We make cordless garden tools and already build the battery pack and charging dock named below. We want a robotic lawn mower for owners of those packs, to be assembled on our own line.

1. Volume is 20,000 a year. Parts and assembly together should cost no more than EUR 320.
2. It mows a 1000 m² lawn within a 12-hour day, charging included, and runs for 1 hour on a charge.
3. It takes our slide-in pack: 18 V, 4 Ah, 118 × 76 × 64 mm, with three slot contacts 22 mm apart. The owner changes the pack without exposing the electronics.
4. It docks on two sprung prongs, 54 mm apart, 80 mm above the ground and 45 mm long. They supply 21 V at 3.7 A.
5. Nothing is buried in the lawn. It must keep its course under trees and beside walls, and notice obstacles ahead.
6. The owner sets the cutting height by hand, without tools, over at least 25 to 55 mm in steps of 10 mm or finer.
7. Along a wall on one side it leaves no more than 20 mm uncut.
8. It climbs a 20° grass slope.
9. The blades stand still within 2 s when someone presses stop or lifts the machine by any side. Touching an obstacle ahead stops the drive before the machine pushes hard.
10. Where blades run within 100 mm of the outside, openings follow ISO 13857, children included.
11. It lives outdoors and gets hosed clean. Electronics are protected to IP45.
12. Ready to run it weighs at most 13 kg and measures at most 650 × 480 × 260 mm, so that it fits our carton and one person can carry it.

## Design

**What the brief demands in numbers**

1. *Slope.* At 13 kg on 20°, gravity pulls with 13 × 9.81 × sin 20° = 44 N. Rolling drag in grass, taken as a tenth of the load, adds 12 N. On wheels of 105 mm radius that is 56 × 0.105 / 2 = 2.9 N m each.
2. *Knocks.* A drive wheel carries at most 64 N, half the weight. I triple that for a kerb, to 190 N, and add 60 N sideways at the tread.

**Standing and steering on a slope**

3. *Two driven rear wheels and two front castors.* Four driven wheels would add two gearmotors and scrub the turf in turns. A single castor costs less, but 100 mm ahead of the axle its support reaches only 116 mm to each side. Two castors at ±123 mm give 157 mm.
4. *The pack sits between the motors.* Each gearmotor lies in line with its wheel and ends 48 mm from the centre. The 96 mm between them takes the 76 mm pack in its cage and keeps the width down. The pack slides in from the rear behind a hatch, in a bay under the cage. The cage's feet stand 12.5 mm above the sump's floor, and through that gap an open hatch would bare the dry room. A curb on the floor therefore rises to within 0.2 mm of the cage, whose end follows the rear wall 0.3 mm away.
5. *Geared motors.* A direct hub motor would need 2.9 N m at walking pace and be heavy. A 25 W motor at 6000 rpm gives 0.04 N m. Through 150:1 at 75 % efficiency that is 4.5 N m at 40 rpm, or 0.44 m/s.
6. *Wheel bearings of their own.* Two 6001 bearings, 16 mm between centres, sit in a die-cast flange, so the reducer carries no wheel load. The knock bends the 12 mm shaft at the outer bearing with 190 × 0.0205 + 60 × 0.105 = 10.2 N m, or 60 MPa. The 10 mm hexagon where the wheel seats sees 7.5 N m, or 72 MPa. Stainless 303 yields at 190 MPa or more, so even a notch factor of 2 at the hexagon's shoulder, 144 MPa, leaves room. Hexagons pass the torque at both ends. The drive screws also pass the PP side cover, which would creep under their heads and let the flange work loose. A steel sleeve round each screw carries the load straight to the flange.

**Cutting close to a wall without exposing fingers**

7. *Main cutter.* Three swinging blades on a 176 mm disc cut 200 mm. A rigid blade would pass a stone's blow to the spindle. A 60 W motor at 2700 rpm drives the disc directly with 60 / 283 = 0.21 N m; a belt would add a second spindle to seal. Each 3 g blade pulls 0.003 × 283² × 0.082 = 20 N.
8. *A second, small cutter at the right.* Moving the main disc outward would put a long arc of blades near the side, all of it behind a fine grille that clogs. A 20 W motor with two of the same blades reaches y = 210 mm. The swaths overlap by 8 mm. Only this side needs the grille, with slots of 3.9 mm. The main cutter keeps open windows between runners, more than 120 mm in from either side.

**Setting the height, and riding over humps**

9. *A knob, not a motor.* The cost aim settles this. A screw of 50 mm lead covers 20 to 60 mm in 288°. So steep a screw runs back: about 17 N of deck turns it with 17 × 0.05 / 2π = 0.14 N m. Two ball plungers of at least 8 N, at 21 mm radius in 45° notches, hold 0.34 N m and click every 5 mm.
10. *The deck floats up 10 mm.* At the lowest setting the blade guard passes only 11 mm above the ground. Both motors stand on one aluminium plate, which hangs on two pins. The guard's far rim lies 197 mm from the guiding pin. A plain bush 55 mm long with friction of 0.2 would jam, since 2 × 0.2 × 197 / 55 exceeds 1. That pin therefore runs in a ball bush; the other runs in a slot.

**Keeping water out around moving parts**

11. *A wet well in a dry room.* The lift works in a well open below. Of its moving parts only the lead screw passes the well's roof, with an O-ring there and another round the knob. Chassis and cover close on a silicone frame, squeezed from 3.2 to 2.4 mm by 13 screws outside it.
12. *Cables.* Each cable that leaves the dry room passes a grommet that fits its jacket. The cutter's cable has a hanging loop and the edge motor's a turn of a helix, for 50 mm of lift and float.

**Finding the way, and knowing when to stop**

13. *Satellite, camera and wheels.* Satellite positioning alone fades under trees and beside walls. A stereo camera, an inertial unit and the wheel motors' Hall sensors bridge the gaps. The antenna sits under the highest cap on the mower; the camera looks 28° downward from a pod on the nose.
14. *Lift and stop.* Each castor drops 6 mm when unloaded and takes a magnet away from a Hall sensor. Both must drop, so a hollow under one does not stop the mower. The stop button has two channels. A latch brakes all motors without the controller.
15. *Bumper.* The skirt hangs on four rubber posts and gives about 10 mm rearward. From full speed the mower needs 19 mm to stop, so the controller keeps to 0.2 m/s within 0.3 m of anything the camera sees ahead. There 0.2² / 10 = 4 mm is enough. The skirt stands 2 mm further out than the edge guard, so it meets a wall first. Two funnels in its nose lead the dock's prongs to strips 22 mm wide.

**Making 20,000 a year**

- Chassis, deck and blade guard are moulded in glass-filled PP, the skins in ASA for sunlight, and bumper and side covers in PP for knocks. Moulded press seats grip on a short land without draft, and most mould shut-offs lean 3°.
- Plates, arms, contacts and blades are stamped. Blade screws, pins, axles and stems are cold-headed.
- Flanges are die-cast and bored. Shafts, rods and hubs are turned.
- Motors, reducers, bearings, ball bush, lead screw, camera, antenna and modem are bought.
- Both drives are the same, and one Hall board serves five places.

**Assembly and service**

1. Fit inserts, vent, charging strips and rubber posts to the chassis.
2. Build each drive aside, then screw it on through its side cover and the four sleeves in it.
3. Hang the castor swivels.
4. Put in the lift with both motors while the chassis is open, and pass the leads through the well's roof.
5. Fit battery cage, boards and seal.
6. Build up the top cover, lay it beside the chassis, plug it in and close it.
7. Fit edge guard, knob, deck, discs, blades, blade guard, bumper, castors and wheels, then pack and hatch.

Blades are reached by removing six guard screws. The pack is reached by removing four hatch screws.

**Check against the brief**

1. Cost: not costed; parts and assembly must still be priced against the EUR 320. The hand knob, shared drives, shared blades and one Hall board serve it.
2. Area: to be tested. A 0.18 m lane at 0.44 m/s, less a fifth for turns, gives 228 m²/h. That is 4.4 h of mowing plus four charges of 65 min, or 8.7 h. Running time: 72 Wh at a mean of 65 W gives 1.1 h, to be tested.
3. Pack: fit and contacts met as drawn, with blades 22 mm apart and 0.4 mm of play in height and length, which the moulds must keep. Changing it without exposing the electronics: met. Cage, curb and rear wall close the pack's bay off from the dry room but for gaps under 0.5 mm, so that only the contacts show.
4. Dock: contact met; the strips stand 37 mm behind the nose, so the 45 mm prongs spring in by 8 mm. They lie 54 mm apart and span 70 to 96 mm above the ground, round the prongs' 80 mm. Charging at 3.7 A is to be tested.
5. Navigation and noticing obstacles: to be tested.
6. Height: met, 20 to 60 mm in 5 mm steps.
7. Edge: 18 mm with the bumper touching the wall; steering that close is to be tested.
8. Slope: torque met, 4.5 against 2.9 N m. Grip on wet grass is to be tested.
9. Blade stop: to be tested. About 0.1 kg at 75 mm radius stops in 0.8 s at 0.21 N m. Lifting by the rear or by one side: missed as a direct signal, since at least one castor stays loaded; it relies on the inertial unit and wheel current. Before release each drive wheel must get a drop sensor as the castors have, and any two neighbours of the four that drop together must trip the latch: lifting a side unloads two, a hollow only one. How the drives can drop and stay sealed, and what that costs, has to be worked out. Bumper: missed at full speed, which is how the mower meets anything the camera overlooks. Stopping at 5 m/s² takes 0.44² / 10 = 19 mm against 10 mm of give. The skirt must give over 19 mm plus the sensor's travel, or the top speed must fall, which costs area. At the 0.2 m/s kept near what the camera sees, 4 mm of braking leaves 6 mm for the sensor to trip, to be tested.
10. Openings: met as drawn, with slots of 3.9 mm and at least 5 mm from their outer face to anything turning behind them. ISO 13857 asks for 2 mm behind slots of up to 4 mm, for children too. The 0.1 mm left for moulding and bending bars has to be gauged.
11. IP45: to be tested. For sunlight, the PP and PC-ABS outside need UV-stabilised grades.
12. Size: met, 590 × 431 × 234 mm of 650 × 480 × 260 mm. Mass: 11.8 of 13 kg by calculation, to be weighed.

The model has neither the drive wheels' drop sensors nor the change to the bumper's give or the top speed yet. Two more weak spots remain. Some inside corners of the top cover are sharp and could start cracks; they must be rounded to 1.5 mm like the others. The drive screws' threads hold in the chassis' glass-filled PP, which still creeps a little; if a warm test shows the clamp fading, metal inserts must take the screws.

design.py (build123d, millimetres) builds the pieces and their assembly, and ends with product, the parts list, where each made piece names the folder of its shop programs. Part 1 of 4:

FILE: design.py
"""Robotic lawn mower with two driven rear wheels, two castors, a floating cutter deck and an edge cutter.

The nose points to -x, the left side is -y, and x = 0 is the drive axle. Outlines are lists of corners (x, y, radius).
"""
import functools
import math

from build123d import *


# ---- Walls and screws
WALL = 3.5  # chassis and upper cover
SKIN = 2.8  # hood, trim and small shells
DRAFT, LAND = 1.0, 2.8  # a moulded seat grips on a land without draft
SHUT_OFF = 3  # edges where a mould's halves shut on each other lean so far
ROUND = 1.5  # radius in the inside corners of mouldings, about half the wall
LEAD_IN, LEAD_IN_ANGLE = 1.2, 20  # ISO 3601-2, wherever an O-ring is squeezed radially
PILOT = {2.9: 2.3, 3.5: 2.8, 3.9: 3.1, 4.8: 3.8}  # cored holes for thread-forming screws
CLEAR = {2.9: 3.3, 3.5: 4.0, 3.9: 4.4, 4.8: 5.3}
BOSS = {2.9: 6.2, 3.5: 7.4, 3.9: 8.2, 4.8: 10.0}
GROMMET_PANEL, COAX_GROMMET, WIRE_GROMMET, MOTOR_GROMMET = 3, 8, 12, 18  # each hole lets its cable's plug through
CABLE_D, RAIN_LEAD, COAX_D = 5, 3, 1.8  # each grommet holds one round jacket
COPPER_T, CLINCH_HOLE = 0.5, 5.4  # copper rings seal the gearmotors' screws; the hole for a clinch nut M4
INSERT_D, INSERT_DEPTH, INSERT_BOSS = 5, 6.5, 9.5  # the stock heat-set insert M4 x 6 takes a hole of 5, and is drawn without the knurl that melts into it

# ---- Drive wheels, measured outward from the wheel's inner face
WHEEL_R, WHEEL_W, WHEEL_Y = 105, 53, 147
TREAD_R, BARREL_R, FACE_R, SIDEWALL = 95.5, 88.5, 83, 5
TEETH, TOOTH_ROOT, TOOTH_TIP, TOOTH_L = 18, 10, 4, 14
SPOKES, POCKET_DEPTH, RIM_WALL = 5, 4.5, 3
HUB_Z, NUT_Z, HUB_D, NUT_WELL_D, CAP_R, CAP_CATCH, HOOP_R = 20, 38, 18, 25, 17, 45.4, 52  # hub, well, catch and the hoop that ties the ribs
CAP_LEG_W, RIM_RIB, RIM_ROUNDS = 4.2, 1.7, (1, 1.2)  # the ribs' tips, and the radii in the corners inside and outside the hoop
WHEEL_HEX, GEAR_HEX, HEX_PLAY = 10, 9, 0.15  # across flats, and the room in the rim's moulded hexagon

# ---- Wheel drives, measured outward from the centre line
RATIO = 150
MOTOR_END, GEAR_FACE, PAD_FACE, PLATE_FACE, NOSE_END = 48, 130, 135.5, 139.5, 166
GEAR_D, GEAR_FLANGE_D, GEAR_PCD, SPIGOT_D = 42, 49, 42, 50
DRIVE_PITCH, DRIVE_PLATE, PAD_ROOT, SLEEVE_D = 54, 65, 122.2, 7  # steel sleeves carry the drive screws' load through the side covers
GLAND_DEPTH, GLAND_RING = 3.4, 2.3  # the seat of an O-ring with a cord of 2, and the ring's middle, from the mouth
WHEEL_BEARINGS, FLANGE_BORE, SHAFT_SEAT, FLANGE_NECK = (133, 149), 27.98, 12.01, 24  # inner faces, N7 and m5 seats of the two 6001
FLANGE_GROOVE, SHAFT_GROOVE = (29.4, 157, 158.3), (11.5, 131.9, 133)  # DIN 472 and DIN 471: diameter, from, to
SIDE_COVER = [(-121, -27, 2), (-42, -27, 4), (-35, -35, 4), (44, -35, 5), (44, 39, 3), (-96, 39, 8), (-121, 29, 2)]

# ---- Chassis and upper cover
SEAM = [(-480, 122), (-160, 122), (-96, 148), (101, 148), (150, 164)]  # x, z of the joint between them
RIM = [(-423, 66, 55), (-353, 156, 40), (-152, 156, 20), (-128, 142, 20), (50, 142, 16), (90, 106, 16), (135, 106, 10)]
TUB = [(-392, 56, 20), (-345, 146, 20), (-305, 146, 12), (-292, 124, 12), (42, 124, 14), (76, 90, 12), (118, 90, 14)]
FLOOR_Z, SUMP_Z, SUMP_X, APRON_Z = 100, 52, -36, 103
GROOVE_IN, GROOVE_OUT, GROOVE_H, SEAL_H, SEAL_SQUEEZE = 1, -3.5, 3, 3.2, 0.8  # from the tub's outline
WELL = (-224, -100, -19, 112)  # open below, for the cutter motor and its lift
WELL_ROOF, CABLE_DOME, CABLE_DOME_Z = 164, (-188, -128, 12, 44), 174  # the dome takes the cutter's cable at full height
GUARD_HOLDERS, GUARD_FOOT = [(-257, 147), (-163, 147)], (-256, 112)  # the edge guard's screws: two in the flange, one in the floor
SIDE_SCREWS = [(-246, 141), (-174, 141)]  # the cover's screws whose heads pass the edge guard
COVER_SCREWS = [(-403, 0), (-256, -146), (-172, -146), *SIDE_SCREWS, *[(x, s * y) for x, y in ((-379, 104), (-50.5, 135.5), (62, 119), (128, 72)) for s in (-1, 1)]]
# z, nose x, its half width, shoulder x, half width, tail x
DOME = [(110, -456, 76, -392, 170, -40), (159, -386, 54, -311, 141, -41), (176, -345, 48, -281, 119, -72), (198, -270, 36, -244, 82, -126)]
SHELF_Z, SHELF_X, DECK_Z, TOP_Z = 166, -62, 197, 211
DECK_RIBS = (-74, -38, 38, 74)
VENT_AT, POD_GROMMET = (-68, 72), (-324, 0)
ROOF_GROMMETS = [(-209, 8), (-209, 48)]
DRAIN_X = -210  # a notch in the right flange drains the room outside the seal, and clears the cover's gate

# ---- Hood and trim: one skin, parted along the trim's outline
SKIN_ROWS = [(122, -443, 73, -374, 169), (135, -431, 68, -357, 164), (148, -416, 62, -338, 157), (162, -394, 56, -314, 145),
             (180, -357, 50, -284, 122), (198, -311, 42, -258, 95), (208, -270, 35, -243, 79), (215.5, -234, 30, -223, 67)]
HOOD_RIM = [(-431, 68, 60), (-357, 164, 45), (-158, 164, 16), (-111, 145, 10), (-30, 145, 2)]
HOOD_EDGE = [(-480, 129), (-160, 129), (-110, 158), (0, 158)]  # x, z of the lower edge
TRIM_END, TRIM_GAP, RIM_LEAN = -66, 0.8, 1.5
TRIM = [(-254, -98, 12), (-230, -121, 16), (-144, -121, 10), (-116, -133, 5), (-110, -141, 3), (-112, -175, 1), (TRIM_END, -175, 1),
        (TRIM_END, 175, 1), (-218, 175, 1), (-220, 150, 12), (-254, 100, 16)]
TRIM_FALL = [(-300, 230), (-175, 220), (-152, 214.5), (-140, 210), (-20, 160)]  # x, z: the rails fall away toward the wheels
CHANNEL_Z, CHANNEL_Y, TRIM_PINHOLE = 206, 53, (-250.5, -62)
RAIL_NOSE = [(196, -258, -205, 45, 92), (215.3, -242, -215, 54, 66)]  # z, front, back, inner and outer y: the rails beside the channel start with a bevel
HOOD_SEATS = [(-394, -78, 135), (-394, 78, 135), (-271, -138, 150), (-271, 138, 150), (-195, -139, 150)]  # all outside the main seal
TRIM_SEATS = [(x, s * y, z) for x, y, z in ((-261, 24, 198), (-57.5, 117, 174.3)) for s in (-1, 1)]  # the trim's feet, on blind bosses
RAIN_X, RAIN_Y, RAIN_Z, RAIN_PITCH = -233, -149, 136, 6
RAIN_OPENING, RAIN_COLLAR = (RAIN_X - 12, RAIN_X + 12, -160.5, -147, 5), 7.5
RAIN_GROMMET, RAIN_STEP_Z = (RAIN_X, -111), 153  # its lead climbs a step over the seal and enters the dry room from above

# ---- Bumper, edge guard and wheel guards
SKIRT_NOSE, SKIRT_Z, SKIRT_WALL, SKIRT_Y = -452, 47, 3.4, 190
SKIRT_END, SKIRT_RIGHT = -277, 228  # on the right it ends ahead of the edge guard, and stands 2 further out
SKIRT_TOP = [(-480, 104), (-428, 104), (-404, 117), (-100, 117)]
SKIRT_GAP, LUG_Z, POST_H = 4.5, 95.5, 20
SKIRT_STROKE, NOSE_Y = 10.5, 50  # it gives so far rearward, and its low middle slides under the chassis' apron
POSTS = [(-410, -52), (-410, 52), (-205, -140), (-286, 142)]  # rubber posts
LABEL_X, LABEL_Z, LABEL_L, LABEL_H, FRAMES, FRAME_GAP, TILE = -260, 59.5, 150, 20, 4, 1.6, 15.5
STRIP_Y, STRIP_X, STRIP_NOSE, STRIP_W, STRIP_T, STRIP_DROP = 27, -378, -412, 22, 1, 26  # charging strips
DOCK_Z, DOCK_MOUTH, DOCK_THROAT = 70, 36, 22  # sill and widths of the funnels for the dock's sprung prongs
BUMP_MAGNET_X, BUMP_MAGNET_Z, STUD_SEAL_H = -387, 94, 1.2  # seat of the pot magnet; depth of the studs' O-ring seats
EDGE_GUARD_X, EDGE_GUARD_Y = (-266, -112), 226
GUARD_ARC = [(-92, 192), (-77, 209.5), (-60, 220), (-37, 228.5), (-14, 232.5), (16, 233.5)]
GUARD_Y = 139  # the web passes the tyre with 4 to spare
GUARD_LIP, GUARD_BEVEL = 7, (11, 2.4)
GUARD_PLAN = [(-89, GUARD_Y, 4), (9, GUARD_Y, 5), (12, 188, 6), (-89, 188, 8)]
GUARD_SCREWS, GUARD_GUSSETS = [(-40, 133.5), (-22, 133.5)], (-49, -16.6)

# ---- Console, antenna and camera pod
CONSOLE_X, CONSOLE_Y, CONSOLE_Z, CONSOLE_WALL = (-180, -46), 41, 222, 2.2
STOP_X, STOP_L, STOP_W, STOP_Z, STOP_TRAVEL = -153.5, 37, 66, 231, 4
STOP_GUIDE_Y, STOP_MAGNET_Y = 23, 9
KEYPAD_X, KEYPAD_Y = (-130, -52), 35
HATCHWAY = (-120, -64, -29, 29)  # in the cover, for the display board
CONSOLE_SCREWS = [(x, s * y) for x, y in ((-129.5, 31), (-54.5, 26)) for s in (-1, 1)]
DISPLAY_AT, DISPLAY_SIZE, DISPLAY_HOLES = (-92, 0, 209.4), (52, 54), [(4, -21), (4, 21)]
DISPLAY_DIGITS, DISPLAY_PLUG = -15, 11  # along the board
ANTENNA_X, PEDESTAL_R, ANTENNA_R, ANTENNA_Z, ANTENNA_SEAL_R = 42.5, 68, 74, 230, 62.5
CAP_SCREW_R, PATCH_SCREW_R, PATCH_Z = 54, 40, 217
GNSS_Z, GNSS_SIZE, GNSS_HOLES = 197, (76, 62), [(x, y) for x in (-33, 33) for y in (-26, 26)]
GNSS_PLUG, GNSS_COAX, COAX_HOLE = -32, (12, 25), (ANTENNA_X + 15, 38)
MODEM_AT, MODEM_SIZE, MODEM_HOLE, MODEM_PLUG = (-42, 52, 200), (52, 26, 9), 30, (-16, 24)  # its antenna lies clear of the satellite antenna's ground plane
POD_AT, POD_TILT, POD_L, POD_FOOT = (-381, 0, 225), 28, 42, -55
POD_RAIL_X, POD_FLUTE, SPINE_TROUGH = 32, (41.3, -31.8), (10, 2.5)  # the trough's half width and depth
POD_SCREWS, CAMERA_SCREWS, LIGHT_SCREWS = [(-12, -20), (12, -20)], [(-35, -14), (35, -14)], [(-27, -42), (27, -42)]
CAMERA_Z, LIGHT_Z, LIGHT_SIZE, POD_CABLE_Y, NECK_GATE = -14, -24, (64, 16), -28, (41.2, -24)
BRACKET_Z, BRACKET_T, BRACKET_W, BRACKET_END, BRACKET_TOP, BRACKET_SCREWS = 185, 3, 38, -335, -13, [(-343, -10), (-343, 10)]

# ---- Castors
CASTOR_X, CASTOR_Y, CASTOR_R, CASTOR_W = -322, 123, 36.5, 46
TRAIL, CASTOR_DROP, ARM_T, ARM_Z, ARM_Y, ARM_X, ARM_REACH = 20, 6, 3, 81, 24.3, (-13, 15), 13
CASTOR_HUB, CASTOR_WALL, DOME_SCREWS = -15, 3.4, [(-18, 0), (18, 0)]  # the hub's inner end, the wall, and the screws that join the halves
SWIVEL_BEARINGS, SWIVEL_SEAT, STEM_SEAT, STEM_TOP, CARRIER_D, TOWER_Z, PEG_X = (86, 113), 21.92, 8.005, 126, 27, 129, 23

# ---- Cutters and their lift, with z from the blades' underside
HEIGHT, HEIGHT_RANGE, FLOAT = 40, (20, 60), 10
CUTTER, EDGE = (-146, 28), (-207, 165)
BLADE_L, BLADE_W, BLADE_T, BLADE_EYE, BLADE_HOLE, BEVEL = 35, 18, 0.8, 7, 6.3, 20
PIVOT_R, EDGE_PIVOT_R, DISC_R, DISC_Z, HUB_FACE, HUB_PCD, HUB_SPIGOT = 75, 20, 88, 1.3, 10, 24, 14
DISH_R, EDGE_DISH_R, DISH_RIM, DISH_Z, DISH_WALL = 108, 53, 9, 19, 3.4
SKID_Z, SLOT_TOP = -9, 4.5  # the blade guard's underside, and how high grass passes into it
RUNNERS, RUNNER_W, RUNNER_PITCH = 5, 8, 35  # under the main cutter
SLOTS, SLOT_W, SLOT_PITCH = 15, 3.9, 7.2  # under the edge cutter: ISO 13857 asks 2 behind a slot of 4, for children too, and the blades keep 3.4
MOTOR_Z, CUTTER_PCD, EDGE_PCD, MOTOR_PILOT, CUP_SCREW_R, CUP_H = 22, 44, 30, 16, 40, 54
LIFT, LEAD, ROD_X, LEG_X, PLATE_SCREW_X, PLATE_T = (-162, 94), 50, 22, 44, 71, 3
SLIDER_H, LEG_L, PIN_L, PIN_D, BUSH_D, BUSH_L = 24, 48, 69.5, 10, 19, 55
KNOB_R, KNOB_PAD, KNOB_Z, KNOB_STEM_Z, KNOB_HEX, KNOB_INDEX = 28, 181, 200, 174.3, 7, 198
KNOB_GLAND, KNOB_STEM_D = KNOB_PAD + 2.8, 13.8
CLICK, DETENT_R, DETENT_Z, NOTCH, BALL_D, PLUNGER_D, PLUNGER_L = 5, 21, KNOB_PAD + 2.5, 1.9, 5, 6, 7  # the knob clicks every 5 of cutting height

# ---- Battery and boards
PACK, PACK_X, PACK_Z, PACK_PLAY = (118, 76, 64), 2, 63, 0.4  # slide-in 20 V pack
BAY_Y, BAY_Z, DOOR_ROOT, HATCH_X = 41, (62.5, 131), 116.2, 122
HATCH_SCREWS = [(y, z) for y in (-50, 50) for z in (70, 124)]
CAGE_FOOT, CAGE_ROOF, CAGE_SCREWS = 68, 128, [(x, y) for x in (44, 96) for y in (-49, 49)]
TERMINALS, TERMINAL_X, TERMINAL_Z, TERMINAL_L, TERMINAL_W, TERMINAL_FOOT = (-24, -2, 20), 14, 137.5, 22, 12, 9
BOARD_T = 1.6
MAIN_AT, MAIN_SIZE = (-177, -70, 121), (190, 86)
MAIN_HOLES = [(x, y) for x in (-90, 0, 90) for y in (-38, 38)]
SINK, SINK_AT, SINK_HOLES = (150, 18, 16.4), (0, 6), [(-68, 0), (0, 0), (68, 0)]
PLUGS = {"battery": (87, -14), "charger": (-87, -6), "cutter": (-50, 35), "edge": (-21, 35), "left": (23, 35), "right": (52, 35),
         "rain": (-72, -37), "camera": (-46, -37), "left lift": (-32, -37), "right lift": (-21, -37), "bump": (-10, -37),
         "stop 1": (12, -37), "stop 2": (26, -37), "display": (44, -37), "position": (62, -37)}  # sockets on the main board
VISION_AT, VISION_SIZE, VISION_HOLES = (-316, 10, 112), (50, 80, 17), [(x, y) for x in (-20, 20) for y in (-36, 36)]  # the camera's processor, in the roomy chassis
HALL_SIZE, HALL_HOLE, HALL_PEG, HALL_WIRES, HALL_POST, SHORT_PILOT = (28, 13), 9, -6, -11, 6, 7.2
# x, y, z of the side that faces the magnet, turn: two castors, the bumper, two stop channels
HALL_BOARDS = [*[(CASTOR_X, s * CASTOR_Y, TOWER_Z + WALL + HALL_POST, -90 * s) for s in (-1, 1)], (BUMP_MAGNET_X + 7, 0, FLOOR_Z + WALL + HALL_POST, 90),
               *[(STOP_X, s * STOP_MAGNET_Y, TOP_Z - WALL - HALL_POST, 0) for s in (-1, 1)]]


# ======== Shapes that many pieces share ========

def tan(degrees):
    return math.tan(math.radians(degrees))


def polar(r, degrees, about=(0, 0)):
    return about[0] + r * math.cos(math.radians(degrees)), about[1] + r * math.sin(math.radians(degrees))


def ring_of(r, count, first=0, about=(0, 0)):
    return [polar(r, first + k * 360 / count, about) for k in range(count)]


def both(half):
    """A symmetric outline from its right half, nose first."""
    return [(x, -y, r) for x, y, r in half] + half[::-1]


def rect(x0, x1, y0, y1, r):
    return [(x0, y0, r), (x1, y0, r), (x1, y1, r), (x0, y1, r)]


def sides(corners):
    """A point, the direction and the inward normal of each side of an anticlockwise outline."""
    points = [Vector(c[0], c[1]) for c in corners]
    ways = [(b - a).normalized() for a, b in zip(points, points[1:] + points[:1])]
    return [(p, w, Vector(-w.Y, w.X)) for p, w in zip(points, ways)]


def outline(corners, z=0.0, inset=0.0):
    """The rounded outline at height z, moved in by inset (one number, or one for each side)."""
    lines, arcs = sides(corners), []
    insets = inset if isinstance(inset, list) else [inset] * len(corners)
    for k, (p, w, n) in enumerate(lines):
        _, w0, n0 = lines[k - 1]
        turn = math.atan2(w0.cross(w).Z, w0.dot(w))
        corner = p + (w0 * insets[k] - w * insets[k - 1]) * (-1 / math.sin(turn)) + Vector(0, 0, z)
        r = max(corners[k][2] - math.copysign(1, turn) * (insets[k] + insets[k - 1]) / 2, 0.5)
        run = r * math.tan(abs(turn) / 2)
        arcs.append((corner - w0 * run, corner + (w - w0).normalized() * (r / math.cos(turn / 2) - r), corner + w * run))
    edges = []
    for arc, following in zip(arcs, arcs[1:] + arcs[:1]):
        edges += [Edge.make_three_point_arc(*arc), Edge.make_line(arc[2], following[0])]
    return Wire(edges)


def prism(corners, z0, z1, draft=DRAFT, inset=0.0):
    """An outline drawn from z0 to z1, narrowing by the draft."""
    if not draft:
        return Solid.extrude(Face(outline(corners, z0, inset)), (0, 0, z1 - z0))
    return Solid.make_loft([outline(corners, z0, inset), outline(corners, z1, inset + abs(z1 - z0) * tan(draft))], True)


def stack(rows, wall=0.0, smooth=False):
    """A solid through outlines (z, corners) that narrow upward; with wall, the room under a shell of that thickness."""
    lines, wires = [sides(corners) for _, corners in rows], []
    for i, (z, corners) in enumerate(rows):
        insets = []
        for k in range(len(corners)):
            slopes = []
            for j in range(max(i - 1, 0), min(i + 1, len(rows) - 1)):
                middle = (lines[j + 1][k][0] + lines[j + 1][(k + 1) % len(corners)][0]) / 2
                slopes.append(math.atan2(rows[j + 1][0] - rows[j][0], (middle - lines[j][k][0]).dot(lines[j][k][2])))
            insets.append(wall * math.tan((sum(slopes) / len(slopes) if smooth else max(slopes)) / 2))
        wires.append(outline(corners, z - wall, insets))
    return Solid.make_loft(wires, not smooth)


def rod(x, y, z0, z1, d):
    return Solid.make_cylinder(d / 2, abs(z1 - z0), Plane((x, y, min(z0, z1))))


def boss(x, y, root, tip, d, draft=0.75):
    """A drafted boss or core pin, d across at its tip."""
    h = abs(tip - root)
    return Solid.make_cone(d / 2 + h * tan(draft), d / 2, h, Plane((x, y, root), z_dir=(0, 0, tip - root)))


def core_pin(x, y, mouth, end, d):
    """A cored hole that is d across at its mouth and narrows by its draft."""
    return boss(x, y, mouth, end, d - 2 * abs(end - mouth) * tan(0.55), 0.55)


def rib(a, b, root, tip, t, draft=0.6):
    """A drafted rib from a to b, t thick at its tip."""
    length, angle = math.dist(a, b), math.degrees(math.atan2(b[1] - a[1], b[0] - a[0]))
    return Pos(*a) * Rot(0, 0, angle) * prism(rect(0, length, -t / 2, t / 2, 0.6), tip, root, -draft)


def block(x0, x1, y0, y1, z0, z1):
    return Solid.make_box(x1 - x0, y1 - y0, z1 - z0, Plane((x0, y0, z0)))


def across(points, y0=-260, y1=260):
    """A side profile (x, z) drawn across the mower."""
    return Solid.extrude(Face(Wire.make_polygon([(x, y0, z) for x, z in points])), (0, y1 - y0, 0))


def over(line, dz=0.0):
    return across([*[(x, z + dz) for x, z in line], (line[-1][0], 300), (line[0][0], 300)])


def under(line, dz=0.0):
    return across([*[(x, z + dz) for x, z in line], (line[-1][0], -20), (line[0][0], -20)])


def band(line, low, high):
    return across([*[(x, z + low) for x, z in line], *[(x, z + high) for x, z in line[::-1]]])


def height(line, x):
    (x0, z0), (x1, z1) = next(pair for pair in zip(line, line[1:]) if x <= pair[1][0])
    return z0 + (z1 - z0) * (x - x0) / (x1 - x0)


def turned(points):
    """A half section (r, z) revolved about z; a third number rounds that corner."""
    section = Face(Wire.make_polygon([(r, 0, z) for r, z, *_ in points]))
    for r, z, radius in [p for p in points if p[2:]]:
        section = section.fillet_2d(radius, section.vertices().sort_by_distance((r, 0, z))[:1])
    return Solid.revolve(section, 360, Axis.Z)


def sharp_edges(shape, way):
    """Where faces meet at an angle: way is 1 for the outside corners, -1 for the inside ones."""
    faces = {}
    for face in shape.faces():
        for edge in face.edges():
            faces.setdefault(edge, []).append(face)
    turn = lambda edge, a, b: a.normal_at(edge @ 0.5).cross(b.normal_at(edge @ 0.5)).dot(edge % 0.5)
    return ShapeList(edge for edge, pair in faces.items() if len(pair) == 2 and way * turn(edge, *pair) > 0.55)


def blunted(room, radius, mouth):
    """The room inside a shell with its corners rounded, all but those round its mouth, which lies level at that height."""
    return room.fillet(radius, [edge for edge in sharp_edges(room, 1) if abs(edge.center().Z - mouth) > 0.01])


def round_corners(part, radius, level):
    """In the part being built: a fillet in the inside corners that lie at that height, or along that side profile."""
    at = lambda x: height(level, x) if isinstance(level, list) else level
    fillet([edge for edge in sharp_edges(part, -1) if abs(edge.center().Z - at(edge.center().X)) < 0.3], radius)


def tube(bore, d, z0, z1):
    return turned([(bore / 2, z0), (d / 2, z0), (d / 2, z1), (bore / 2, z1)])


def hexagon(flats, z0, z1, draft=0.0):
    """With draft, it is wider at z0."""
    section = lambda size, z: Wire.make_polygon([(*p, z) for p in ring_of(size / math.sqrt(3), 6)])
    if draft:
        return Solid.make_loft([section(flats + 2 * abs(z1 - z0) * tan(draft), z0), section(flats, z1)], True)
    return Solid.extrude(Face(section(flats, z0)), (0, 0, z1 - z0))


def screw_bosses(places):
    """In the part being built: bosses (x, y, root, tip, screw size, hole depth) with their cored pilot holes."""
    add([boss(x, y, root, tip, BOSS[size]) for x, y, root, tip, size, _ in places])
    add([core_pin(x, y, tip, tip + math.copysign(depth, root - tip), PILOT[size]) for x, y, root, tip, size, depth in places], mode=Mode.SUBTRACT)


def grommet_seat(x, y, z, hole):
    """A grommet's hole in a wall that stands on z, and the recess above it that leaves the grommet's panel."""
    return rod(x, y, z, z + WALL, hole).fuse(rod(x, y, z + GROMMET_PANEL, z + WALL, hole + 6))


def gland(x, y, mouth, d):
    """The seat of an O-ring round a spigot or shaft, open upward, with its lead-in."""
    r = d / 2
    return Pos(x, y, mouth) * turned([(0, -GLAND_DEPTH), (r, -GLAND_DEPTH), (r, -LEAD_IN), (r + LEAD_IN * tan(LEAD_IN_ANGLE), 0), (0, 0)])


def lift_pair(reach):
    return [(LIFT[0] + s * reach, LIFT[1]) for s in (-1, 1)]


def hall_screw(board):
    x, y, _, turn = board
    return polar(HALL_HOLE, turn, (x, y))


def hall_peg(board, way):
    """The second post of a Hall board, whose peg keeps it from turning; way is 1 if it stands, -1 if it hangs."""
    x, y, z, turn = board
    at = polar(HALL_PEG, turn, (x, y))
    return boss(*at, z - way * (HALL_POST + 1), z, 3.4).fuse(core_pin(*at, z, z + way * 2.4, 2))


AXLES = [Pos(0, 0, WHEEL_R) * Rot(90, 0, 0), Pos(0, 0, WHEEL_R) * Rot(-90, 0, 0)]  # left and right, z outward
REAR = Plane((0, 0, 0), x_dir=(0, 1, 0), z_dir=(1, 0, 0)).location  # x across, y up, z rearward
POD = Plane(POD_AT, x_dir=(0, 1, 0), z_dir=(math.cos(math.radians(POD_TILT)), 0, math.sin(math.radians(POD_TILT)))).location
DRIVE_SCREWS = [(x * DRIVE_PITCH / 2, y * DRIVE_PITCH / 2) for x in (-1, 1) for y in (-1, 1)]
CAP_SCREWS = ring_of(CAP_SCREW_R, 4, 0, (ANTENNA_X, 0))
PATCH_SCREWS = ring_of(PATCH_SCREW_R, 2, 90, (ANTENNA_X, 0))
PEGS = [(CASTOR_X + x, s * CASTOR_Y) for s in (-1, 1) for x in (-PEG_X, PEG_X)]
FLANGE_Z = SEAM[0][1] - WALL  # underside of the chassis' flange at the front


# ======== Hood, trim, bumper and guards ========

def body_row(nose, nose_y, shoulder, half, tail, radius):
    return both([(nose, nose_y, radius), (shoulder, half, radius * 0.75), (tail, half, 6)])


@functools.cache
def skin_form(t, lean=RIM_LEAN):
    """The skin that hood and trim share, t inside its surface; lean is that of its rim."""
    rows = [(z, body_row(*row, -20 - k, 60 - 5 * k)) for k, (z, *row) in enumerate(SKIN_ROWS)]
    return stack(rows, t, smooth=True) & prism(both(HOOD_RIM), 128, 230, lean, t)


def hang_bosses(seats, form):
    """In the shell being built: bosses that reach down to the cover's seats."""
    add([boss(x, y, z + 24, z, BOSS[3.5]).cut(core_pin(x, y, z, z + 24, PILOT[3.5])) & form for x, y, z in seats])


def make_hood():
    with BuildPart() as hood:
        add(skin_form(0))
        add(skin_form(SKIN), mode=Mode.SUBTRACT)
        add(under(HOOD_EDGE), mode=Mode.SUBTRACT)
        add(prism(TRIM, 120, 230, 0, -TRIM_GAP), mode=Mode.SUBTRACT)
        add(block(TRIM_END - 2, 0, -200, 200, 120, 230), mode=Mode.SUBTRACT)
        # opening for the camera pod, and the rain sensor's window with its collar
        add(prism(both([(-396, 39.5, 3), (-345.5, 39.5, 3), (-339.5, 26.5, 2), (-309.5, 26.5, 5)]), 140, 230, 0), mode=Mode.SUBTRACT)
        add((prism(rect(*RAIN_OPENING), 135, 180, -0.6, -1.5) & skin_form(SKIN / 2)).cut(Pos(0, 0, -RAIN_COLLAR) * skin_form(0)))
        add(prism(rect(*RAIN_OPENING), 135, 180, -0.6, 0.2), mode=Mode.SUBTRACT)
        hang_bosses(HOOD_SEATS, skin_form(SKIN / 2))
    return hood.part


@functools.cache
def trim_form(t, lean=RIM_LEAN):
    with BuildPart() as form:
        add(skin_form(t, lean))
        add([stack([(z, rect(front, back, *sorted((s * inner, s * outer)), 3)) for z, front, back, inner, outer in RAIL_NOSE], t) for s in (-1, 1)])
        add(prism(rect(-246, -10, -CHANNEL_Y, CHANNEL_Y, 3), CHANNEL_Z - t, 222, -16, -0.75 * t), mode=Mode.SUBTRACT)
        raised = prism(rect(-230, -214, -15, 15, 3.5 + t / 2), 201, 214.5 - t, 6, t - 0.6)  # the block in the channel
        add(blunted(raised, t / 2, 201) if t else raised)
        add(over(TRIM_FALL, -1.08 * t), mode=Mode.SUBTRACT)
    return form.part


def trim_foot(x, y):
    """The plan of a foot: the front ones lie under the hood."""
    return rect(x - 5.5, TRIM[0][0] + 1.6, y - 5, y + 5, 1) if x < TRIM[0][0] else rect(TRIM_END - 2, x + 5.5, y - 5, y + 5, 1)


def make_top_trim():
    with BuildPart() as trim:
        add(trim_form(0))
        fillet(sharp_edges(trim.part, -1), SKIN / 2)
        room = trim_form(SKIN)
        under_rails = [edge for edge in sharp_edges(room, 1) if edge.center().X > RAIL_NOSE[1][1] + 4 and abs(abs(edge.center().Y) - CHANNEL_Y - SKIN) < SKIN]
        under_sill = [edge for edge in sharp_edges(room, 1) if edge.center().X < RAIL_NOSE[1][1] - 3 and edge.center().Z > CHANNEL_Z]
        under_falls = [edge for edge in sharp_edges(room, 1) if edge.center().X > TRIM_FALL[2][0] and CHANNEL_Y + 2 * SKIN < abs(edge.center().Y) < TRIM_SEATS[3][1] and edge.center().Z > SHELF_Z]
        add(room.fillet(SKIN / 2, under_rails + under_sill + under_falls), mode=Mode.SUBTRACT)
        add(prism(TRIM, 120, 230, 0), mode=Mode.INTERSECT)
        add(under(HOOD_EDGE), mode=Mode.SUBTRACT)
        add([prism(rect(-227, -217, -11.5, 11.5, 1.5), 213.9, 216, 0), rod(*TRIM_PINHOLE, 195, 216, 1.6)], mode=Mode.SUBTRACT)
        # it fits round the console's plinth and the height knob
        add(prism(both([(-182.5, 43.5, 11), (-86.5, 43.5, 2), (-86.5, 75, 11), (-40, 75, 1)]), 150, 230, 0), mode=Mode.SUBTRACT)
        add([rod(*LIFT, 150, 230, 2 * KNOB_R + 13), Pos(*LIFT) * Rot(0, 0, KNOB_INDEX) * block(KNOB_R, KNOB_R + 11, -0.8, 0.8, 150, 230)], mode=Mode.SUBTRACT)  # with the dial's index
        # four feet, the front ones on legs
        leg = lambda y, z, back: outline(rect(TRIM[0][0] - 0.2 + back, TRIM[0][0] + 2 + back, y - 5.2 - back, y + 5.2 + back, 0.6), z)
        add([*[prism(trim_foot(x, y), z, z + SKIN, 0) for x, y, z in TRIM_SEATS], *[Solid.make_loft([leg(y, z, 0), leg(y, z + 12, 0.3)], True) for _, y, z in TRIM_SEATS[:2]]])
        add([rod(x, y, z, z + SKIN, CLEAR[3.5]) for x, y, z in TRIM_SEATS], mode=Mode.SUBTRACT)
    return trim.part


@functools.cache
def bumper_form(t):
    """Upright band, crease and shoulder; the crease rises toward the rear."""
    half = lambda y, tail: both([(SKIRT_NOSE, 68, 70), (-376 + (y - SKIRT_Y) * tan(32), y, 62), (tail, y, 7)])
    plan = lambda tail: half(SKIRT_Y, tail)[:3] + half(SKIRT_RIGHT, tail)[3:]
    crease = outline(plan(-134), 0, 1.1 + t).rotate(Axis((SKIRT_NOSE, 0, 0), (0, 1, 0)), -3.1).translate((0, 0, 78 - 0.4 * t))
    top = outline(both([(-418, 84, 50), (-358, 163, 42), (-181, 163, 7)]), 119.5 - t, 0.4 * t)
    form = Solid.make_loft([outline(plan(-118), SKIRT_Z - 1, t), outline(plan(-119), 69, 0.6 + t), crease, top], True)
    flare = lambda y: [(-200, y + 9, 2), (-166, y, 30), (-117.5, y, 6), (-117.5, -150, 1), (-200, -150, 1)]
    return form.fuse(stack([(SKIRT_Z - 1, flare(-193.5)), (68, [(x - 0.6 * (x > -120), y + 0.6, r) for x, y, r in flare(-193.5)]),
                            (74, [(x - 5 * (x > -120), y + 6.5, r) for x, y, r in flare(-193.5)])], t))


def bumper_opening(t=0.0):
    """Round the chassis, with room for the stroke ahead of its two front corners."""
    (nose, _, _), (shoulder, half, radius) = RIM[:2]
    ahead = SKIRT_STROKE - SKIRT_GAP
    plan = [(nose, NOSE_Y - 8, 12), (nose - ahead, NOSE_Y + 2, 5), (nose - ahead + 4, NOSE_Y + 22, 30), (shoulder - ahead + 1, half, radius), (-60, half, 2)]
    return prism(both(plan), LUG_Z, 125, -0.75, -SKIRT_GAP - t)


def bumper_tail():
    """Under the opening, where the left tail turns in toward the chassis."""
    half = RIM[1][1] + SKIRT_GAP
    return prism(rect(-150, -60, -half, half, 1), LUG_Z, 30, SHUT_OFF)


def dock_funnels():
    """Open ahead and above, one before each charging strip."""
    funnel = lambda y: [(SKIRT_NOSE - 6, y - DOCK_MOUTH / 2, 1), (-431.2, y - DOCK_THROAT / 2, 1), (-431.2, y + DOCK_THROAT / 2, 1), (SKIRT_NOSE - 6, y + DOCK_MOUTH / 2, 1)]
    return [prism(funnel(s * STRIP_Y), DOCK_Z, 110, -SHUT_OFF, 0.7) for s in (-1, 1)]


def bumper_notch():
    """The nose is cut higher, to let the grass in."""
    return across([(-480, 30), (-407, 30), (-409, SKIRT_Z), (-413, 57), (-480, 56)])


def bumper_end():
    return prism(rect(SKIRT_END, 0, 60, 250, 1), SKIRT_Z - 1, 130, -SHUT_OFF, 0.5)


def make_bumper():
    with BuildPart() as bumper:
        add(bumper_form(0))
        add(bumper_form(-1.2) & prism(rect(-480, -408, -101, 101, 1), 40, 125))  # raised nose panel
        add(over(SKIRT_TOP), mode=Mode.SUBTRACT)
        add(bumper_form(SKIRT_WALL).cut(over(SKIRT_TOP, -SKIRT_WALL), bumper_opening(2.4)), mode=Mode.SUBTRACT)
        add([bumper_opening(), bumper_tail()], mode=Mode.SUBTRACT)
        # lugs for the rubber posts and the bump magnet, with a way for the driver to the cover's front screw
        lugs = [rect(-435, x + 9, y - 8, y + 8, 2) if x < -400 else rect(x - 9, x + 8, *sorted((y - math.copysign(9, y), math.copysign(162, y))), 2) for x, y in POSTS]
        add([*[prism(lug, LUG_Z, LUG_Z + 3, 0) for lug in [*lugs, rect(-429, BUMP_MAGNET_X + 9, -10, 10, 2)]], boss(BUMP_MAGNET_X, 0, LUG_Z + 1, BUMP_MAGNET_Z - 2.5, 15)])
        add([*[rod(x, y, LUG_Z, LUG_Z + 3, 4.3) for x, y in POSTS], rod(*COVER_SCREWS[0], LUG_Z, LUG_Z + 3, 9), boss(BUMP_MAGNET_X, 0, LUG_Z + 3, BUMP_MAGNET_Z, 10.4),
             rod(BUMP_MAGNET_X, 0, BUMP_MAGNET_Z - 2.5, BUMP_MAGNET_Z, 3.4)], mode=Mode.SUBTRACT)
        add([block(-480, -100, -240, 240, 30, SKIRT_Z), bumper_notch(), bumper_end(), *dock_funnels()], mode=Mode.SUBTRACT)
        # sunken frames, each with two tiles for the warning signs
        pitch = (LABEL_L + FRAME_GAP) / FRAMES
        frame = prism(rect((FRAME_GAP - pitch) / 2, (pitch - FRAME_GAP) / 2, -LABEL_H / 2, LABEL_H / 2, 3), 188.9, 195, 0)
        frame = frame.cut(*[prism(rect(*sorted((s * 0.9, s * (0.9 + TILE))), -TILE / 2, TILE / 2, 2), 188, 196, 0) for s in (-1, 1)])
        add([Rot(90, 0, 0) * Pos(LABEL_X + (k - (FRAMES - 1) / 2) * pitch, LABEL_Z) * frame for k in range(FRAMES)], mode=Mode.SUBTRACT)
    return bumper.part


@functools.cache
def edge_guard_form(t):
    x0, x1 = EDGE_GUARD_X
    return stack([(SKIRT_Z - 1, rect(x0, x1, 80, EDGE_GUARD_Y, 10)), (90, rect(x0 + 0.6, x1 - 0.7, 81, EDGE_GUARD_Y - 0.8, 10)),
                  (96, rect(x0 + 0.7, x1 - 0.9, 82, EDGE_GUARD_Y - 6, 10)), (104, rect(x0 + 1, x1 - 1.2, 83, EDGE_GUARD_Y - 7, 10)),
                  (FLANGE_Z, rect(x0 + 1.4, x1 - 22, 84, EDGE_GUARD_Y - 24, 10))], t)


def edge_guard_opening():
    return prism([(-290, 60, 1), (-90, 60, 1), (-90, 146.5, 1), (-146, 146.5, 3), (-158, 132, 3), (-290, 132, 1)], 125, 30, -SHUT_OFF)


GUARD_FOOT_PLAN = rect(EDGE_GUARD_X[0] + 2, GUARD_FOOT[0] + 7, GUARD_FOOT[1] - 6, 131, 2)
GUARD_RELIEF, GUARD_WEB_Z = rect(-300, -244, 60, 134, 1), 84  # above the foot, and the lower edge of the web that carries it


def make_edge_guard():
    """The right side of the skirt, round the edge cutter. Its front wall runs on under the chassis' floor to a third screw."""
    with BuildPart() as guard:
        add(edge_guard_form(0))
        add(edge_guard_form(SKIRT_WALL), mode=Mode.SUBTRACT)
        web = prism(rect(-280, -255, GUARD_FOOT[1] - 6, 140, 1), FLOOR_Z, GUARD_WEB_Z, -SHUT_OFF)
        add([edge_guard_opening() - web, prism(GUARD_RELIEF, FLOOR_Z, 125, -SHUT_OFF), block(-300, -90, 70, 240, 30, SKIRT_Z)], mode=Mode.SUBTRACT)
        add(prism(GUARD_FOOT_PLAN, FLOOR_Z - 3, FLOOR_Z, 0))
        add([*[rod(x, y, 110, 125, CLEAR[3.9]) for x, y in GUARD_HOLDERS], rod(*GUARD_FOOT, FLOOR_Z - 3, FLOOR_Z, CLEAR[3.9]), *[prism(rect(x - 4.7, x + 4.7, 125, y + 4.7, 4.5), 125, 110, -0.75) for x, y in SIDE_SCREWS]], mode=Mode.SUBTRACT)
    return guard.part


def guard_arch(drop, y):
    """The outline of all that lies under the wheel guard's arch, lowered by drop."""
    points = [Vector(x + drop * (0.75 if k == 0 else -x / 125), y, z - drop * (0.66 if k == 0 else math.sqrt(1 - (x / 125) ** 2))) for k, (x, z) in enumerate(GUARD_ARC)]
    corners = [points[-1], Vector(points[-1].X, y, 150), Vector(points[0].X, y, 150), points[0]]
    return Wire([Edge.make_spline(points), *(Edge.make_line(a, b) for a, b in zip(corners, corners[1:]))])


@functools.cache
def wheel_guard_form(t):
    """Its top is bevelled toward the outer edge."""
    start, end = GUARD_PLAN[2][1] - GUARD_BEVEL[0], GUARD_PLAN[2][1] + 1
    arch = Solid.make_loft([guard_arch(t, 120), guard_arch(t, start), guard_arch(t + GUARD_BEVEL[1], end)], True)
    return arch & prism([(x, y, r + t / 2) for x, y, r in GUARD_PLAN], SHELF_Z - 2, 240, DRAFT, t)


def wheel_guard_clearing():
    """What is open under the arch: all but its lip and the web that carries it."""
    web = across([(-82, 196), (-61, 180), (-60, SHELF_Z), (-14, SHELF_Z), (-14 + (240 - SHELF_Z) * tan(SHUT_OFF), 240), (-82, 240)], 110, 150)
    return Solid.extrude(Face(guard_arch(GUARD_LIP, 120)), (0, 80, 0)).fuse(block(-110, 30, 120, 200, 150, 190)).cut(web)


def make_right_wheel_guard():
    with BuildPart() as guard:
        add(wheel_guard_form(0))
        add([blunted(wheel_guard_form(SKIN), SKIN / 2, SHELF_Z - 2), wheel_guard_clearing()], mode=Mode.SUBTRACT)
        # foot and gussets
        add(prism(rect(-51, -15, 127, GUARD_Y + 1.5, 1.5), SHELF_Z, SHELF_Z + 3, 0))
        add([stack([(SHELF_Z + 2, rect(x - 1.3, x + 1.3, 128, GUARD_Y + 1.9, 0.6)), (212, rect(x - 0.8, x + 0.8, GUARD_Y + 0.1, GUARD_Y + 1.9, 0.6))]) for x in GUARD_GUSSETS])
        add([rod(x, y, SHELF_Z, SHELF_Z + 3, CLEAR[3.5]) for x, y in GUARD_SCREWS], mode=Mode.SUBTRACT)
    return guard.part


def make_left_wheel_guard():
    with BuildPart() as guard:
        add(make_right_wheel_guard())
        mirror(about=Plane.XZ, mode=Mode.REPLACE)
    return guard.part


def make_left_side_cover():
    """Closes the flank behind the wheel; z points outward."""
    with BuildPart() as cover:
        add(prism(SIDE_COVER, PLATE_FACE, PLATE_FACE + SKIN, 0))
        add(rib((-119.5, -11), (-119.5, 26), PLATE_FACE, 125, 1.6))
        add([rib((-119.5, y), (-64, y), PLATE_FACE, 129, 1.4) for y in (-8, 22)])
        add([rod(0, 0, 130, 150, 51), *[rod(x, y, 130, 150, SLEEVE_D + 0.2) for x, y in DRIVE_SCREWS]], mode=Mode.SUBTRACT)
    return cover.part


def make_right_side_cover():
    with BuildPart() as cover:
        add(make_left_side_cover())
        mirror(about=Plane.XZ, mode=Mode.REPLACE)
    return cover.part


# ======== Chassis, seal and upper cover ========

@functools.cache
def tub_form(t):
    """A shallow tray over the cutters and a deep sump at the axle, with the lift's well and the castors' towers rising into it."""
    plan, floor, r = both(TUB), FLOOR_Z + t, CARRIER_D / 2 - 0.1 + t
    step = across([(-480, 0), (SUMP_X + 2 + t, 0), (SUMP_X + t, floor), (-480, floor)])
    foot = r + (TOWER_Z - FLOOR_Z) * tan(0.6)
    tower = turned([(0, floor - 1), (foot + 2, floor - 1), (foot + 2, floor), (foot, floor, ROUND), (r, TOWER_Z + t, ROUND + t / 2), (0, TOWER_Z + t)])
    with BuildPart() as form:
        add(Solid.make_loft([outline(plan, SUMP_Z + t, 7.5 + 0.4 * t), outline(plan, SUMP_Z + 5.5 + 0.4 * t, 2 + t), outline(plan, 172, t)], True))
        add([step.fillet(ROUND + t, step.edges().sort_by_distance((SUMP_X + t, 0, floor))[:1]),
             blunted(prism(rect(*WELL, 14), FLOOR_Z - 1, WELL_ROOF + t, DRAFT, -t), ROUND + t, FLOOR_Z - 1)], mode=Mode.SUBTRACT)
        if t:
            add(blunted(form.part, ROUND, 172), mode=Mode.REPLACE)
        add([Pos(CASTOR_X, s * CASTOR_Y) * tower for s in (-1, 1)], mode=Mode.SUBTRACT)
    return form.part


def drive_windows():
    """Where the side slides form the flanks round the drives' pads."""
    return [axle * prism(rect(-33.5, 33.5, *sorted((-34 * up, (SEAM[2][1] - WALL - WHEEL_R + 0.1) * up)), 1), PAD_ROOT, 200, -0.75) for axle, up in zip(AXLES, (1, -1))]


def hatch_window():
    """The same for the battery's hatch."""
    return REAR * prism(rect(-57, 57, BAY_Z[0] - 4, height(SEAM, 118) - WALL - 0.5, 1), DOOR_ROOT, 190, -0.75)


def shield(x, y):
    """Hangs from the floor's edge beside the blades, from x back to the sump, its inner root rounded."""
    wall = rib((x, y), (SUMP_X + 2.5, y), FLOOR_Z + 1, SUMP_Z + 6, 2).fuse(block(x + 1, SUMP_X + 1, *sorted((y, y - math.copysign(4, y))), FLOOR_Z, FLOOR_Z + 1))
    return wall.fillet(ROUND, sharp_edges(wall, -1).sort_by(SortBy.LENGTH)[-1:])

def make_chassis():
    """Only its rim and rear show."""
    floor, roof, plan = FLOOR_Z + WALL, WELL_ROOF + WALL, both(TUB)
    with BuildPart() as tub:
        # tub, flange and the seal's groove
        add(tub_form(0).cut(over(SEAM).cut(prism(plan, 90, 200, 0, 2))))
        add((prism(both(RIM), 100, 180, 0) & band(SEAM, -WALL, 0)).cut(prism(plan, 90, 200, 0, 2)))
        round_corners(tub.part, ROUND, [(x, z - WALL) for x, z in SEAM])
        add((prism(plan, 100, 180, 0, GROOVE_OUT - 1.5) & band(SEAM, -1, GROOVE_H)).cut(prism(plan, 90, 200, 0, 2)))
        add(prism(plan, 90, 200, 0).cut(prism(plan, 90, 200, 0, 5)) & over(SEAM, GROOVE_H), mode=Mode.SUBTRACT)
        add(tub_form(WALL), mode=Mode.SUBTRACT)
        add(prism(plan, 100, 180, 0, GROOVE_OUT).cut(prism(plan, 100, 180, 0, GROOVE_IN)) & over(SEAM), mode=Mode.SUBTRACT)
        # the rim hangs down behind the bumper, and as a grip at the rear; two shields hang beside the blades
        behind = blunted(prism(both(RIM), APRON_Z, 165, 0.6, 2.2) & under(SEAM, -WALL), ROUND, APRON_Z).fuse(prism(plan, 90, 200, 0, -3))
        apron = prism(both(RIM), 141, APRON_Z, 0.6, -0.15).cut(behind, over(SEAM, -1), block(-440, -400, -NOSE_Y - 12, NOSE_Y + 12, 100, APRON_Z + 2.5))
        grip = prism(both(RIM), 165, 135, 0.6, 0.05).cut(behind) & band(SEAM, -10, -1)
        add([apron & prism([(-440, -170, 1), (-123, -170, 1), (-123, -100, 1), (-271, -100, 1), (-271, 170, 1), (-440, 170, 1)], 142, 100),
             *[grip & prism(rect(70, 150, *ys, 1), 170, 130) for ys in ((-130, -61), (61, 130))],
             *[boss(x, y, height(SEAM, x) - 1.8, height(SEAM, x) - WALL - 1.4, 7.6) for x, y in COVER_SCREWS if x > 100],
             shield(-170, -120.4), shield(-80, 120.4)])
        # ribs on the floor, and rails for the battery
        ribs = [((-352, -100), (-352, 100)), ((-281, -121.5), (-281, 121.5)), *[((-352, y), (-281, y)) for y in (-60, 60)],
                *[((x0, y), (x1, y)) for x0, x1 in ((-281, WELL[0] - 1.5), (WELL[1] + 1.5, SUMP_X - 2)) for y in (0, 45)]]
        sump_ribs = [((x, s * 28), (x, s * y)) for x, y in ((-12, 119.2), (24, 119.2), (84, 85.3)) for s in (-1, 1)]
        add([*[rib(a, b, floor - 1, floor + 10, 2) for a, b in ribs], *[rib((SUMP_X + 4, y), (110, y), SUMP_Z + 2, PACK_Z, 2) for y in (-28, 28)],
             *[rib(a, b, SUMP_Z + 3.2, PACK_Z - 1, 2) for a, b in sump_ribs]])
        fillet(sharp_edges(tub.part, -1) & tub.edges(Select.LAST), WALL / 4)
        # pads for the wheel drives, and the battery's doorway
        door = rect(-BAY_Y, BAY_Y, *BAY_Z, 4)
        pad = boss(0, 0, 120.5, PAD_FACE, 57.5).fuse(*[boss(x, y, 120.5, PAD_FACE, BOSS[4.8]) for x, y in DRIVE_SCREWS], *[rib(polar(27, a), polar(34.5, a), 120.5, PAD_FACE - 2, 2) for a in range(45, 360, 90)])
        seat = [boss(0, 0, PAD_FACE, 110, SPIGOT_D - 0.2, 0.6), gland(0, 0, PAD_FACE, SPIGOT_D + 3.2), *[core_pin(x, y, PAD_FACE, PAD_FACE - 13.2, PILOT[4.8]) for x, y in DRIVE_SCREWS]]
        add([*drive_windows(), hatch_window()], mode=Mode.SUBTRACT)
        add([*[axle * pad for axle in AXLES], REAR * prism(door, 115.5, HATCH_X - 1.4, 1, -3.6), *[REAR * boss(y, z, 115.5, HATCH_X, INSERT_BOSS) for y, z in HATCH_SCREWS]])
        add([*[axle * cut for axle in AXLES for cut in seat], REAR * prism(door, 111, 130, -1), *[REAR * rod(y, z, HATCH_X - INSERT_DEPTH, HATCH_X, INSERT_D) for y, z in HATCH_SCREWS]], mode=Mode.SUBTRACT)
        round_pad = lambda at: abs(abs(at.Y) - PAD_ROOT) < 0.1 and max(abs(at.X), abs(at.Z - WHEEL_R)) < DRIVE_PLATE / 2
        round_door = lambda at: abs(at.X - DOOR_ROOT) < 0.05 and abs(at.Y) < BAY_Y + 4 and BAY_Z[0] < at.Z < BAY_Z[1] + 4
        fillet([edge for edge in sharp_edges(tub.part, -1) if round_pad(edge.center()) or round_door(edge.center())], WALL / 4)
        # bosses for the main board, the vision computer, the battery cage, the Hall boards and the castors' carriers
        screw_bosses([*[(MAIN_AT[0] + x, MAIN_AT[1] + y, floor - 1, MAIN_AT[2], 3.5, MAIN_AT[2] - floor) for x, y in MAIN_HOLES],
                      *[(VISION_AT[0] + x, VISION_AT[1] + y, floor - 1, VISION_AT[2], 2.9, VISION_AT[2] - floor) for x, y in VISION_HOLES],
                      *[(x, y, SUMP_Z + 2, CAGE_FOOT, 3.5, CAGE_FOOT - SUMP_Z - WALL) for x, y in CAGE_SCREWS],
                      *[(*hall_screw(board), board[2] - HALL_POST - 1, board[2], 2.9, SHORT_PILOT) for board in HALL_BOARDS[:3]],
                      *[(x, y, FLOOR_Z + 1, FLOOR_Z - 3 - CASTOR_DROP, 3.5, 9.8) for x, y in PEGS]])
        add([hall_peg(board, 1) for board in HALL_BOARDS[:3]])
        # seats for the lift's plate, the edge guard, the rods and the lead screw; the cable's dome; ribs that keep the charging strips straight
        blind = [*[(x, y, FLOOR_Z) for x, y in [*lift_pair(PLATE_SCREW_X), GUARD_FOOT]], *[(x, y, FLANGE_Z) for x, y in GUARD_HOLDERS]]
        add([*[boss(x, y, z + WALL - 1, z + 17, BOSS[3.9]) for x, y, z in blind], blunted(prism(rect(*CABLE_DOME, 10), roof - 1, CABLE_DOME_Z + WALL, DRAFT, -WALL), ROUND + WALL / 2, roof - 1),
             *[rib((STRIP_X - 10, y), (STRIP_X + 6, y), FLOOR_Z + 1, FLOOR_Z - 1.5, 1.6) for s in (-1, 1) for y in (s * STRIP_Y - STRIP_W / 2 - 1, s * STRIP_Y + STRIP_W / 2 + 1)],
             *[boss(x, y, roof - 1, WELL_ROOF + 6 + WALL, 15) for x, y in lift_pair(ROD_X)], boss(*LIFT, roof - 1, KNOB_STEM_Z - 0.3, 15)])
        round_corners(tub.part, ROUND, roof)
        circles = [edge for edge in sharp_edges(tub.part, -1).filter_by(GeomType.CIRCLE) if edge.radius > BOSS[2.9] / 2]
        fillet([edge for edge in circles if any(abs(edge.center().Z - z) < 0.01 for z in (floor, SUMP_Z + WALL))], WALL / 4)  # the bosses' roots
        # a curb under the cage's edge, from rear wall to rear wall, closes the battery's bay off from the dry room; it carries no load
        curb = lambda by, tail: both([(PACK_X - 5 - by, PACK[1] / 2 + 5 + by, 6 + by), (tail, PACK[1] / 2 + 5 + by, 0.6)])
        add(prism(curb(0.3, 113.2), CAGE_FOOT - 0.2, SUMP_Z + 3.2, -0.6).cut(prism(curb(-1.7, 130), CAGE_FOOT - 0.2, SUMP_Z + 3.2, 0.6)))
        add([*[core_pin(x, y, z, z + 14.5, PILOT[3.9]) for x, y, z in blind], *[rod(x, y, WELL_ROOF, WELL_ROOF + 6, 8.05) for x, y in lift_pair(ROD_X)],
             rod(*LIFT, WELL_ROOF, 180, 8.25), gland(*LIFT, KNOB_STEM_Z - 0.3, 11.2),
             *[rod(x, y, height(SEAM, x) - 6, height(SEAM, x) + 2, CLEAR[3.9]) for x, y in COVER_SCREWS],
             *[rod(x, y, FLANGE_Z, FLANGE_Z + WALL, 4.3) for x, y in POSTS],
             *[rod(STRIP_X, s * STRIP_Y, FLOOR_Z, z, d) for s in (-1, 1) for z, d in ((floor, 4.3), (FLOOR_Z + STUD_SEAL_H, 8.2))],
             blunted(prism(rect(*CABLE_DOME, 10), WELL_ROOF, CABLE_DOME_Z), ROUND, WELL_ROOF), prism(rect(DRAIN_X - 5, DRAIN_X + 5, RIM[1][1] - 7, RIM[1][1] + 2, 1), SEAM[0][1] - 1, SEAM[0][1] + 1, -SHUT_OFF),
             rod(*VENT_AT, FLOOR_Z, floor, 12.2), *[grommet_seat(x, y, WELL_ROOF, MOTOR_GROMMET) for x, y in ROOF_GROMMETS]], mode=Mode.SUBTRACT)
    return tub.part


def make_main_seal():
    """Silicone frame in the chassis' groove."""
    with BuildPart() as seal:
        add(prism(both(TUB), 100, 180, 0, GROOVE_OUT + 0.25))
        add(prism(both(TUB), 100, 180, 0, GROOVE_IN - 0.25), mode=Mode.SUBTRACT)
        add(band(SEAM, 0, SEAL_H), mode=Mode.INTERSECT)
    return seal.part


@functools.cache
def cover_form(t):
    """The upper cover, t inside its surface: a dome under the hood, then the rear deck with its platform, ribs and pedestal."""
    deck = lambda tail, half: rect(SHELF_X + 1 + (150 - tail) / 12, tail, -half, half, 9)
    rain = lambda end: rect(RAIN_X - 11, RAIN_X + 11, -170, end, 4)
    with BuildPart() as form:
        add([stack([(z, body_row(*row, 52 - 7 * k)) for k, (z, *row) in enumerate(DOME)], t), prism(rect(SHELF_X, 160, -160, 160, 2), 105, SHELF_Z - t, DRAFT, t - 1),
             stack([(160, deck(150, 110)), (183, deck(136, 108)), (DECK_Z, deck(113, 99))], t)])
        add([prism(rect(18, 123, *sorted((s * 102.5, s * 125)), 3), 171 - t, 205, -3, -t) for s in (-1, 1)], mode=Mode.SUBTRACT)  # sunken side panels
        add([*[stack([(180, rect(26, 139, y - 10, y + 10, 3)), (DECK_Z + 3.5, rect(28, 112, y - 7, y + 7, 3))], t) for y in DECK_RIBS],
             stack([(158, rect(-85.3, 72.5, -74, 74, 10)), (TOP_Z, rect(-84, 8, -72, 72, 10))], t), boss(ANTENNA_X, 0, 185, TOP_Z - t, 2 * (PEDESTAL_R - t), 2),
             prism(rect(CONSOLE_X[0], -70, -CONSOLE_Y, CONSOLE_Y, 10), TOP_Z - t, 172, -DRAFT, t - 0.5)])
        # level pads for the camera bracket, the knob and the rain sensor, and sunken seats for the hood
        add([prism(rect(-351.5, -311, -19.5, 19.5, 5), BRACKET_Z - t, 160, -DRAFT, t), boss(*LIFT, 155, KNOB_PAD - t, 2 * (KNOB_R + 5 - t))])
        add([boss(*LIFT, 215, KNOB_PAD - t, 2 * (KNOB_R + 1.8 + t)), prism(rain(-133), RAIN_Z - t, 180, -DRAFT, -t), prism(rain(RAIN_GROMMET[1] + 9), RAIN_STEP_Z - t, 200, -DRAFT, 1.5 - t),
             *[boss(x, y, z + 30, z - t, 10.5 + 1.6 * t) for x, y, z in HOOD_SEATS]], mode=Mode.SUBTRACT)
        add(prism(both(RIM), 116, 230, 0.75, t - 0.1), mode=Mode.INTERSECT)
        if t == WALL:  # the corners under the level roofs
            fillet([edge for edge in sharp_edges(form.part, 1) if any(abs(edge.center().Z + t - z) < 0.01 for z in (TOP_Z, DECK_Z, BRACKET_Z))], ROUND)
    return form.part


def make_upper_cover():
    ceiling = TOP_Z - WALL
    with BuildPart() as cover:
        # the inner wall that presses on the seal, and the bosses outside it
        tongue = prism(both(TUB), 120, 200, -0.55, -2.1).cut(prism(both(TUB), 120, 200, 0.55, -0.4), under(SEAM, SEAL_H - SEAL_SQUEEZE))
        posts = [boss(x, y, z + 55, z - 2, BOSS[3.9], 0.55).cut(core_pin(x, y, z - 2, z + (35 if (x, y) in SIDE_SCREWS else 28), PILOT[3.9])) for x, y in COVER_SCREWS for z in [height(SEAM, x)]]
        add(cover_form(0).cut(cover_form(WALL).cut(tongue, *posts), under(SEAM)))
        screw_bosses([*[(x, y, TOP_Z - 1, PATCH_Z, 2.9, SHORT_PILOT) for x, y in PATCH_SCREWS],
                      *[(ANTENNA_X + x, y, ceiling + 1, GNSS_Z + BOARD_T, 2.9, ceiling - GNSS_Z - BOARD_T) for x, y in GNSS_HOLES],
                      *[(MODEM_AT[0] + s * MODEM_HOLE, MODEM_AT[1], ceiling + 1, MODEM_AT[2], 2.9, ceiling - MODEM_AT[2]) for s in (-1, 1)],
                      *[(*hall_screw(board), ceiling + 1, board[2], 2.9, SHORT_PILOT) for board in HALL_BOARDS[3:]]])
        add([hall_peg(board, -1) for board in HALL_BOARDS[3:]])
        # the ring whose notches hold the knob
        notch = Rot(0, 0, 90) * across([(0, DETENT_Z - NOTCH), (NOTCH + 1, DETENT_Z + 1), (-NOTCH - 1, DETENT_Z + 1)], -DETENT_R - 3, 3 - DETENT_R)
        add(Pos(*LIFT) * tube(2 * DETENT_R - 3.4, 2 * DETENT_R + 3.4, KNOB_PAD - 1, DETENT_Z).cut(*[Rot(0, 0, a) * notch for a in range(0, 360, 360 * CLICK // LEAD)]))
        # blind bosses for the guards and the trim; guides for the stop button; grooves for the antenna's and the knob's seals
        on_walls, on_posts = [*[(x, s * y, SHELF_Z) for x, y in GUARD_SCREWS for s in (-1, 1)], *TRIM_SEATS[:2]], TRIM_SEATS[2:]
        blind = on_walls + on_posts
        add([*[boss(x, y, z - 1, z - 13.5, BOSS[3.5] - 0.4) for x, y, z in on_walls],
             *[post for x, y, z in on_posts for post in (boss(x, y, SHELF_Z - 1, z - 13.5, BOSS[3.5] - 0.4), boss(x, y, SHELF_Z - 2, z, BOSS[3.5]))],
             *[boss(STOP_X, s * STOP_GUIDE_Y, TOP_Z - 1, TOP_Z + 13, 3.8, 0.55) for s in (-1, 1)],
             *[Pos(ANTENNA_X, 0) * tube(2 * ANTENNA_SEAL_R + d, 2 * ANTENNA_SEAL_R + d + 4, TOP_Z - 1, TOP_Z + 3) for d in (-7.6, 4.4)], boss(*LIFT, KNOB_PAD - 1, KNOB_GLAND, 22),
             *[rib((RAIN_X + s * 9, RAIN_Y - 2), (RAIN_X + s * 9, RAIN_Y + 6), RAIN_Z - 1, RAIN_Z + 1.5, 1.7) for s in (-1, 1)]])
        # holes
        add([prism(rect(*HATCHWAY, 3), ceiling, TOP_Z, 0), rod(*LIFT, KNOB_PAD - WALL, 190, 14.4), gland(*LIFT, KNOB_GLAND, 17.3),
             prism(rect(CONSOLE_X[1] - 4, CONSOLE_X[1] + 0.4, -4, 4, 1), TOP_Z - 0.8, TOP_Z, -SHUT_OFF),  # a pocket for the console's gate
             *[rod(x, y, BRACKET_Z - WALL, BRACKET_Z, 4.4) for x, y in BRACKET_SCREWS],
             *[core_pin(x, y, z, z - 11.5, PILOT[3.5]) for x, y, z in blind], grommet_seat(*POD_GROMMET, BRACKET_Z - WALL, WIRE_GROMMET), grommet_seat(*COAX_HOLE, ceiling, COAX_GROMMET),
             grommet_seat(*RAIN_GROMMET, RAIN_STEP_Z - WALL, COAX_GROMMET),
             *[rod(x, y, z - WALL, z, CLEAR[3.5]) for x, y, z in HOOD_SEATS],
             *[rod(x, y, ceiling, TOP_Z, CLEAR[3.5]) for x, y in CAP_SCREWS], *[rod(x, y, ceiling, TOP_Z, CLEAR[2.9]) for x, y in CONSOLE_SCREWS]], mode=Mode.SUBTRACT)
    return cover.part


# ======== Console, antenna cap and camera pod ========

def console_drains():
    """A notch in each side lets the rain out from under the stop button."""
    return [prism(rect(STOP_X - 4.5, STOP_X + 4.5, *sorted((s * (CONSOLE_Y - 4), s * (CONSOLE_Y + 2))), 0.6), TOP_Z - 0.5, TOP_Z + 1.5, 3) for s in (-1, 1)]
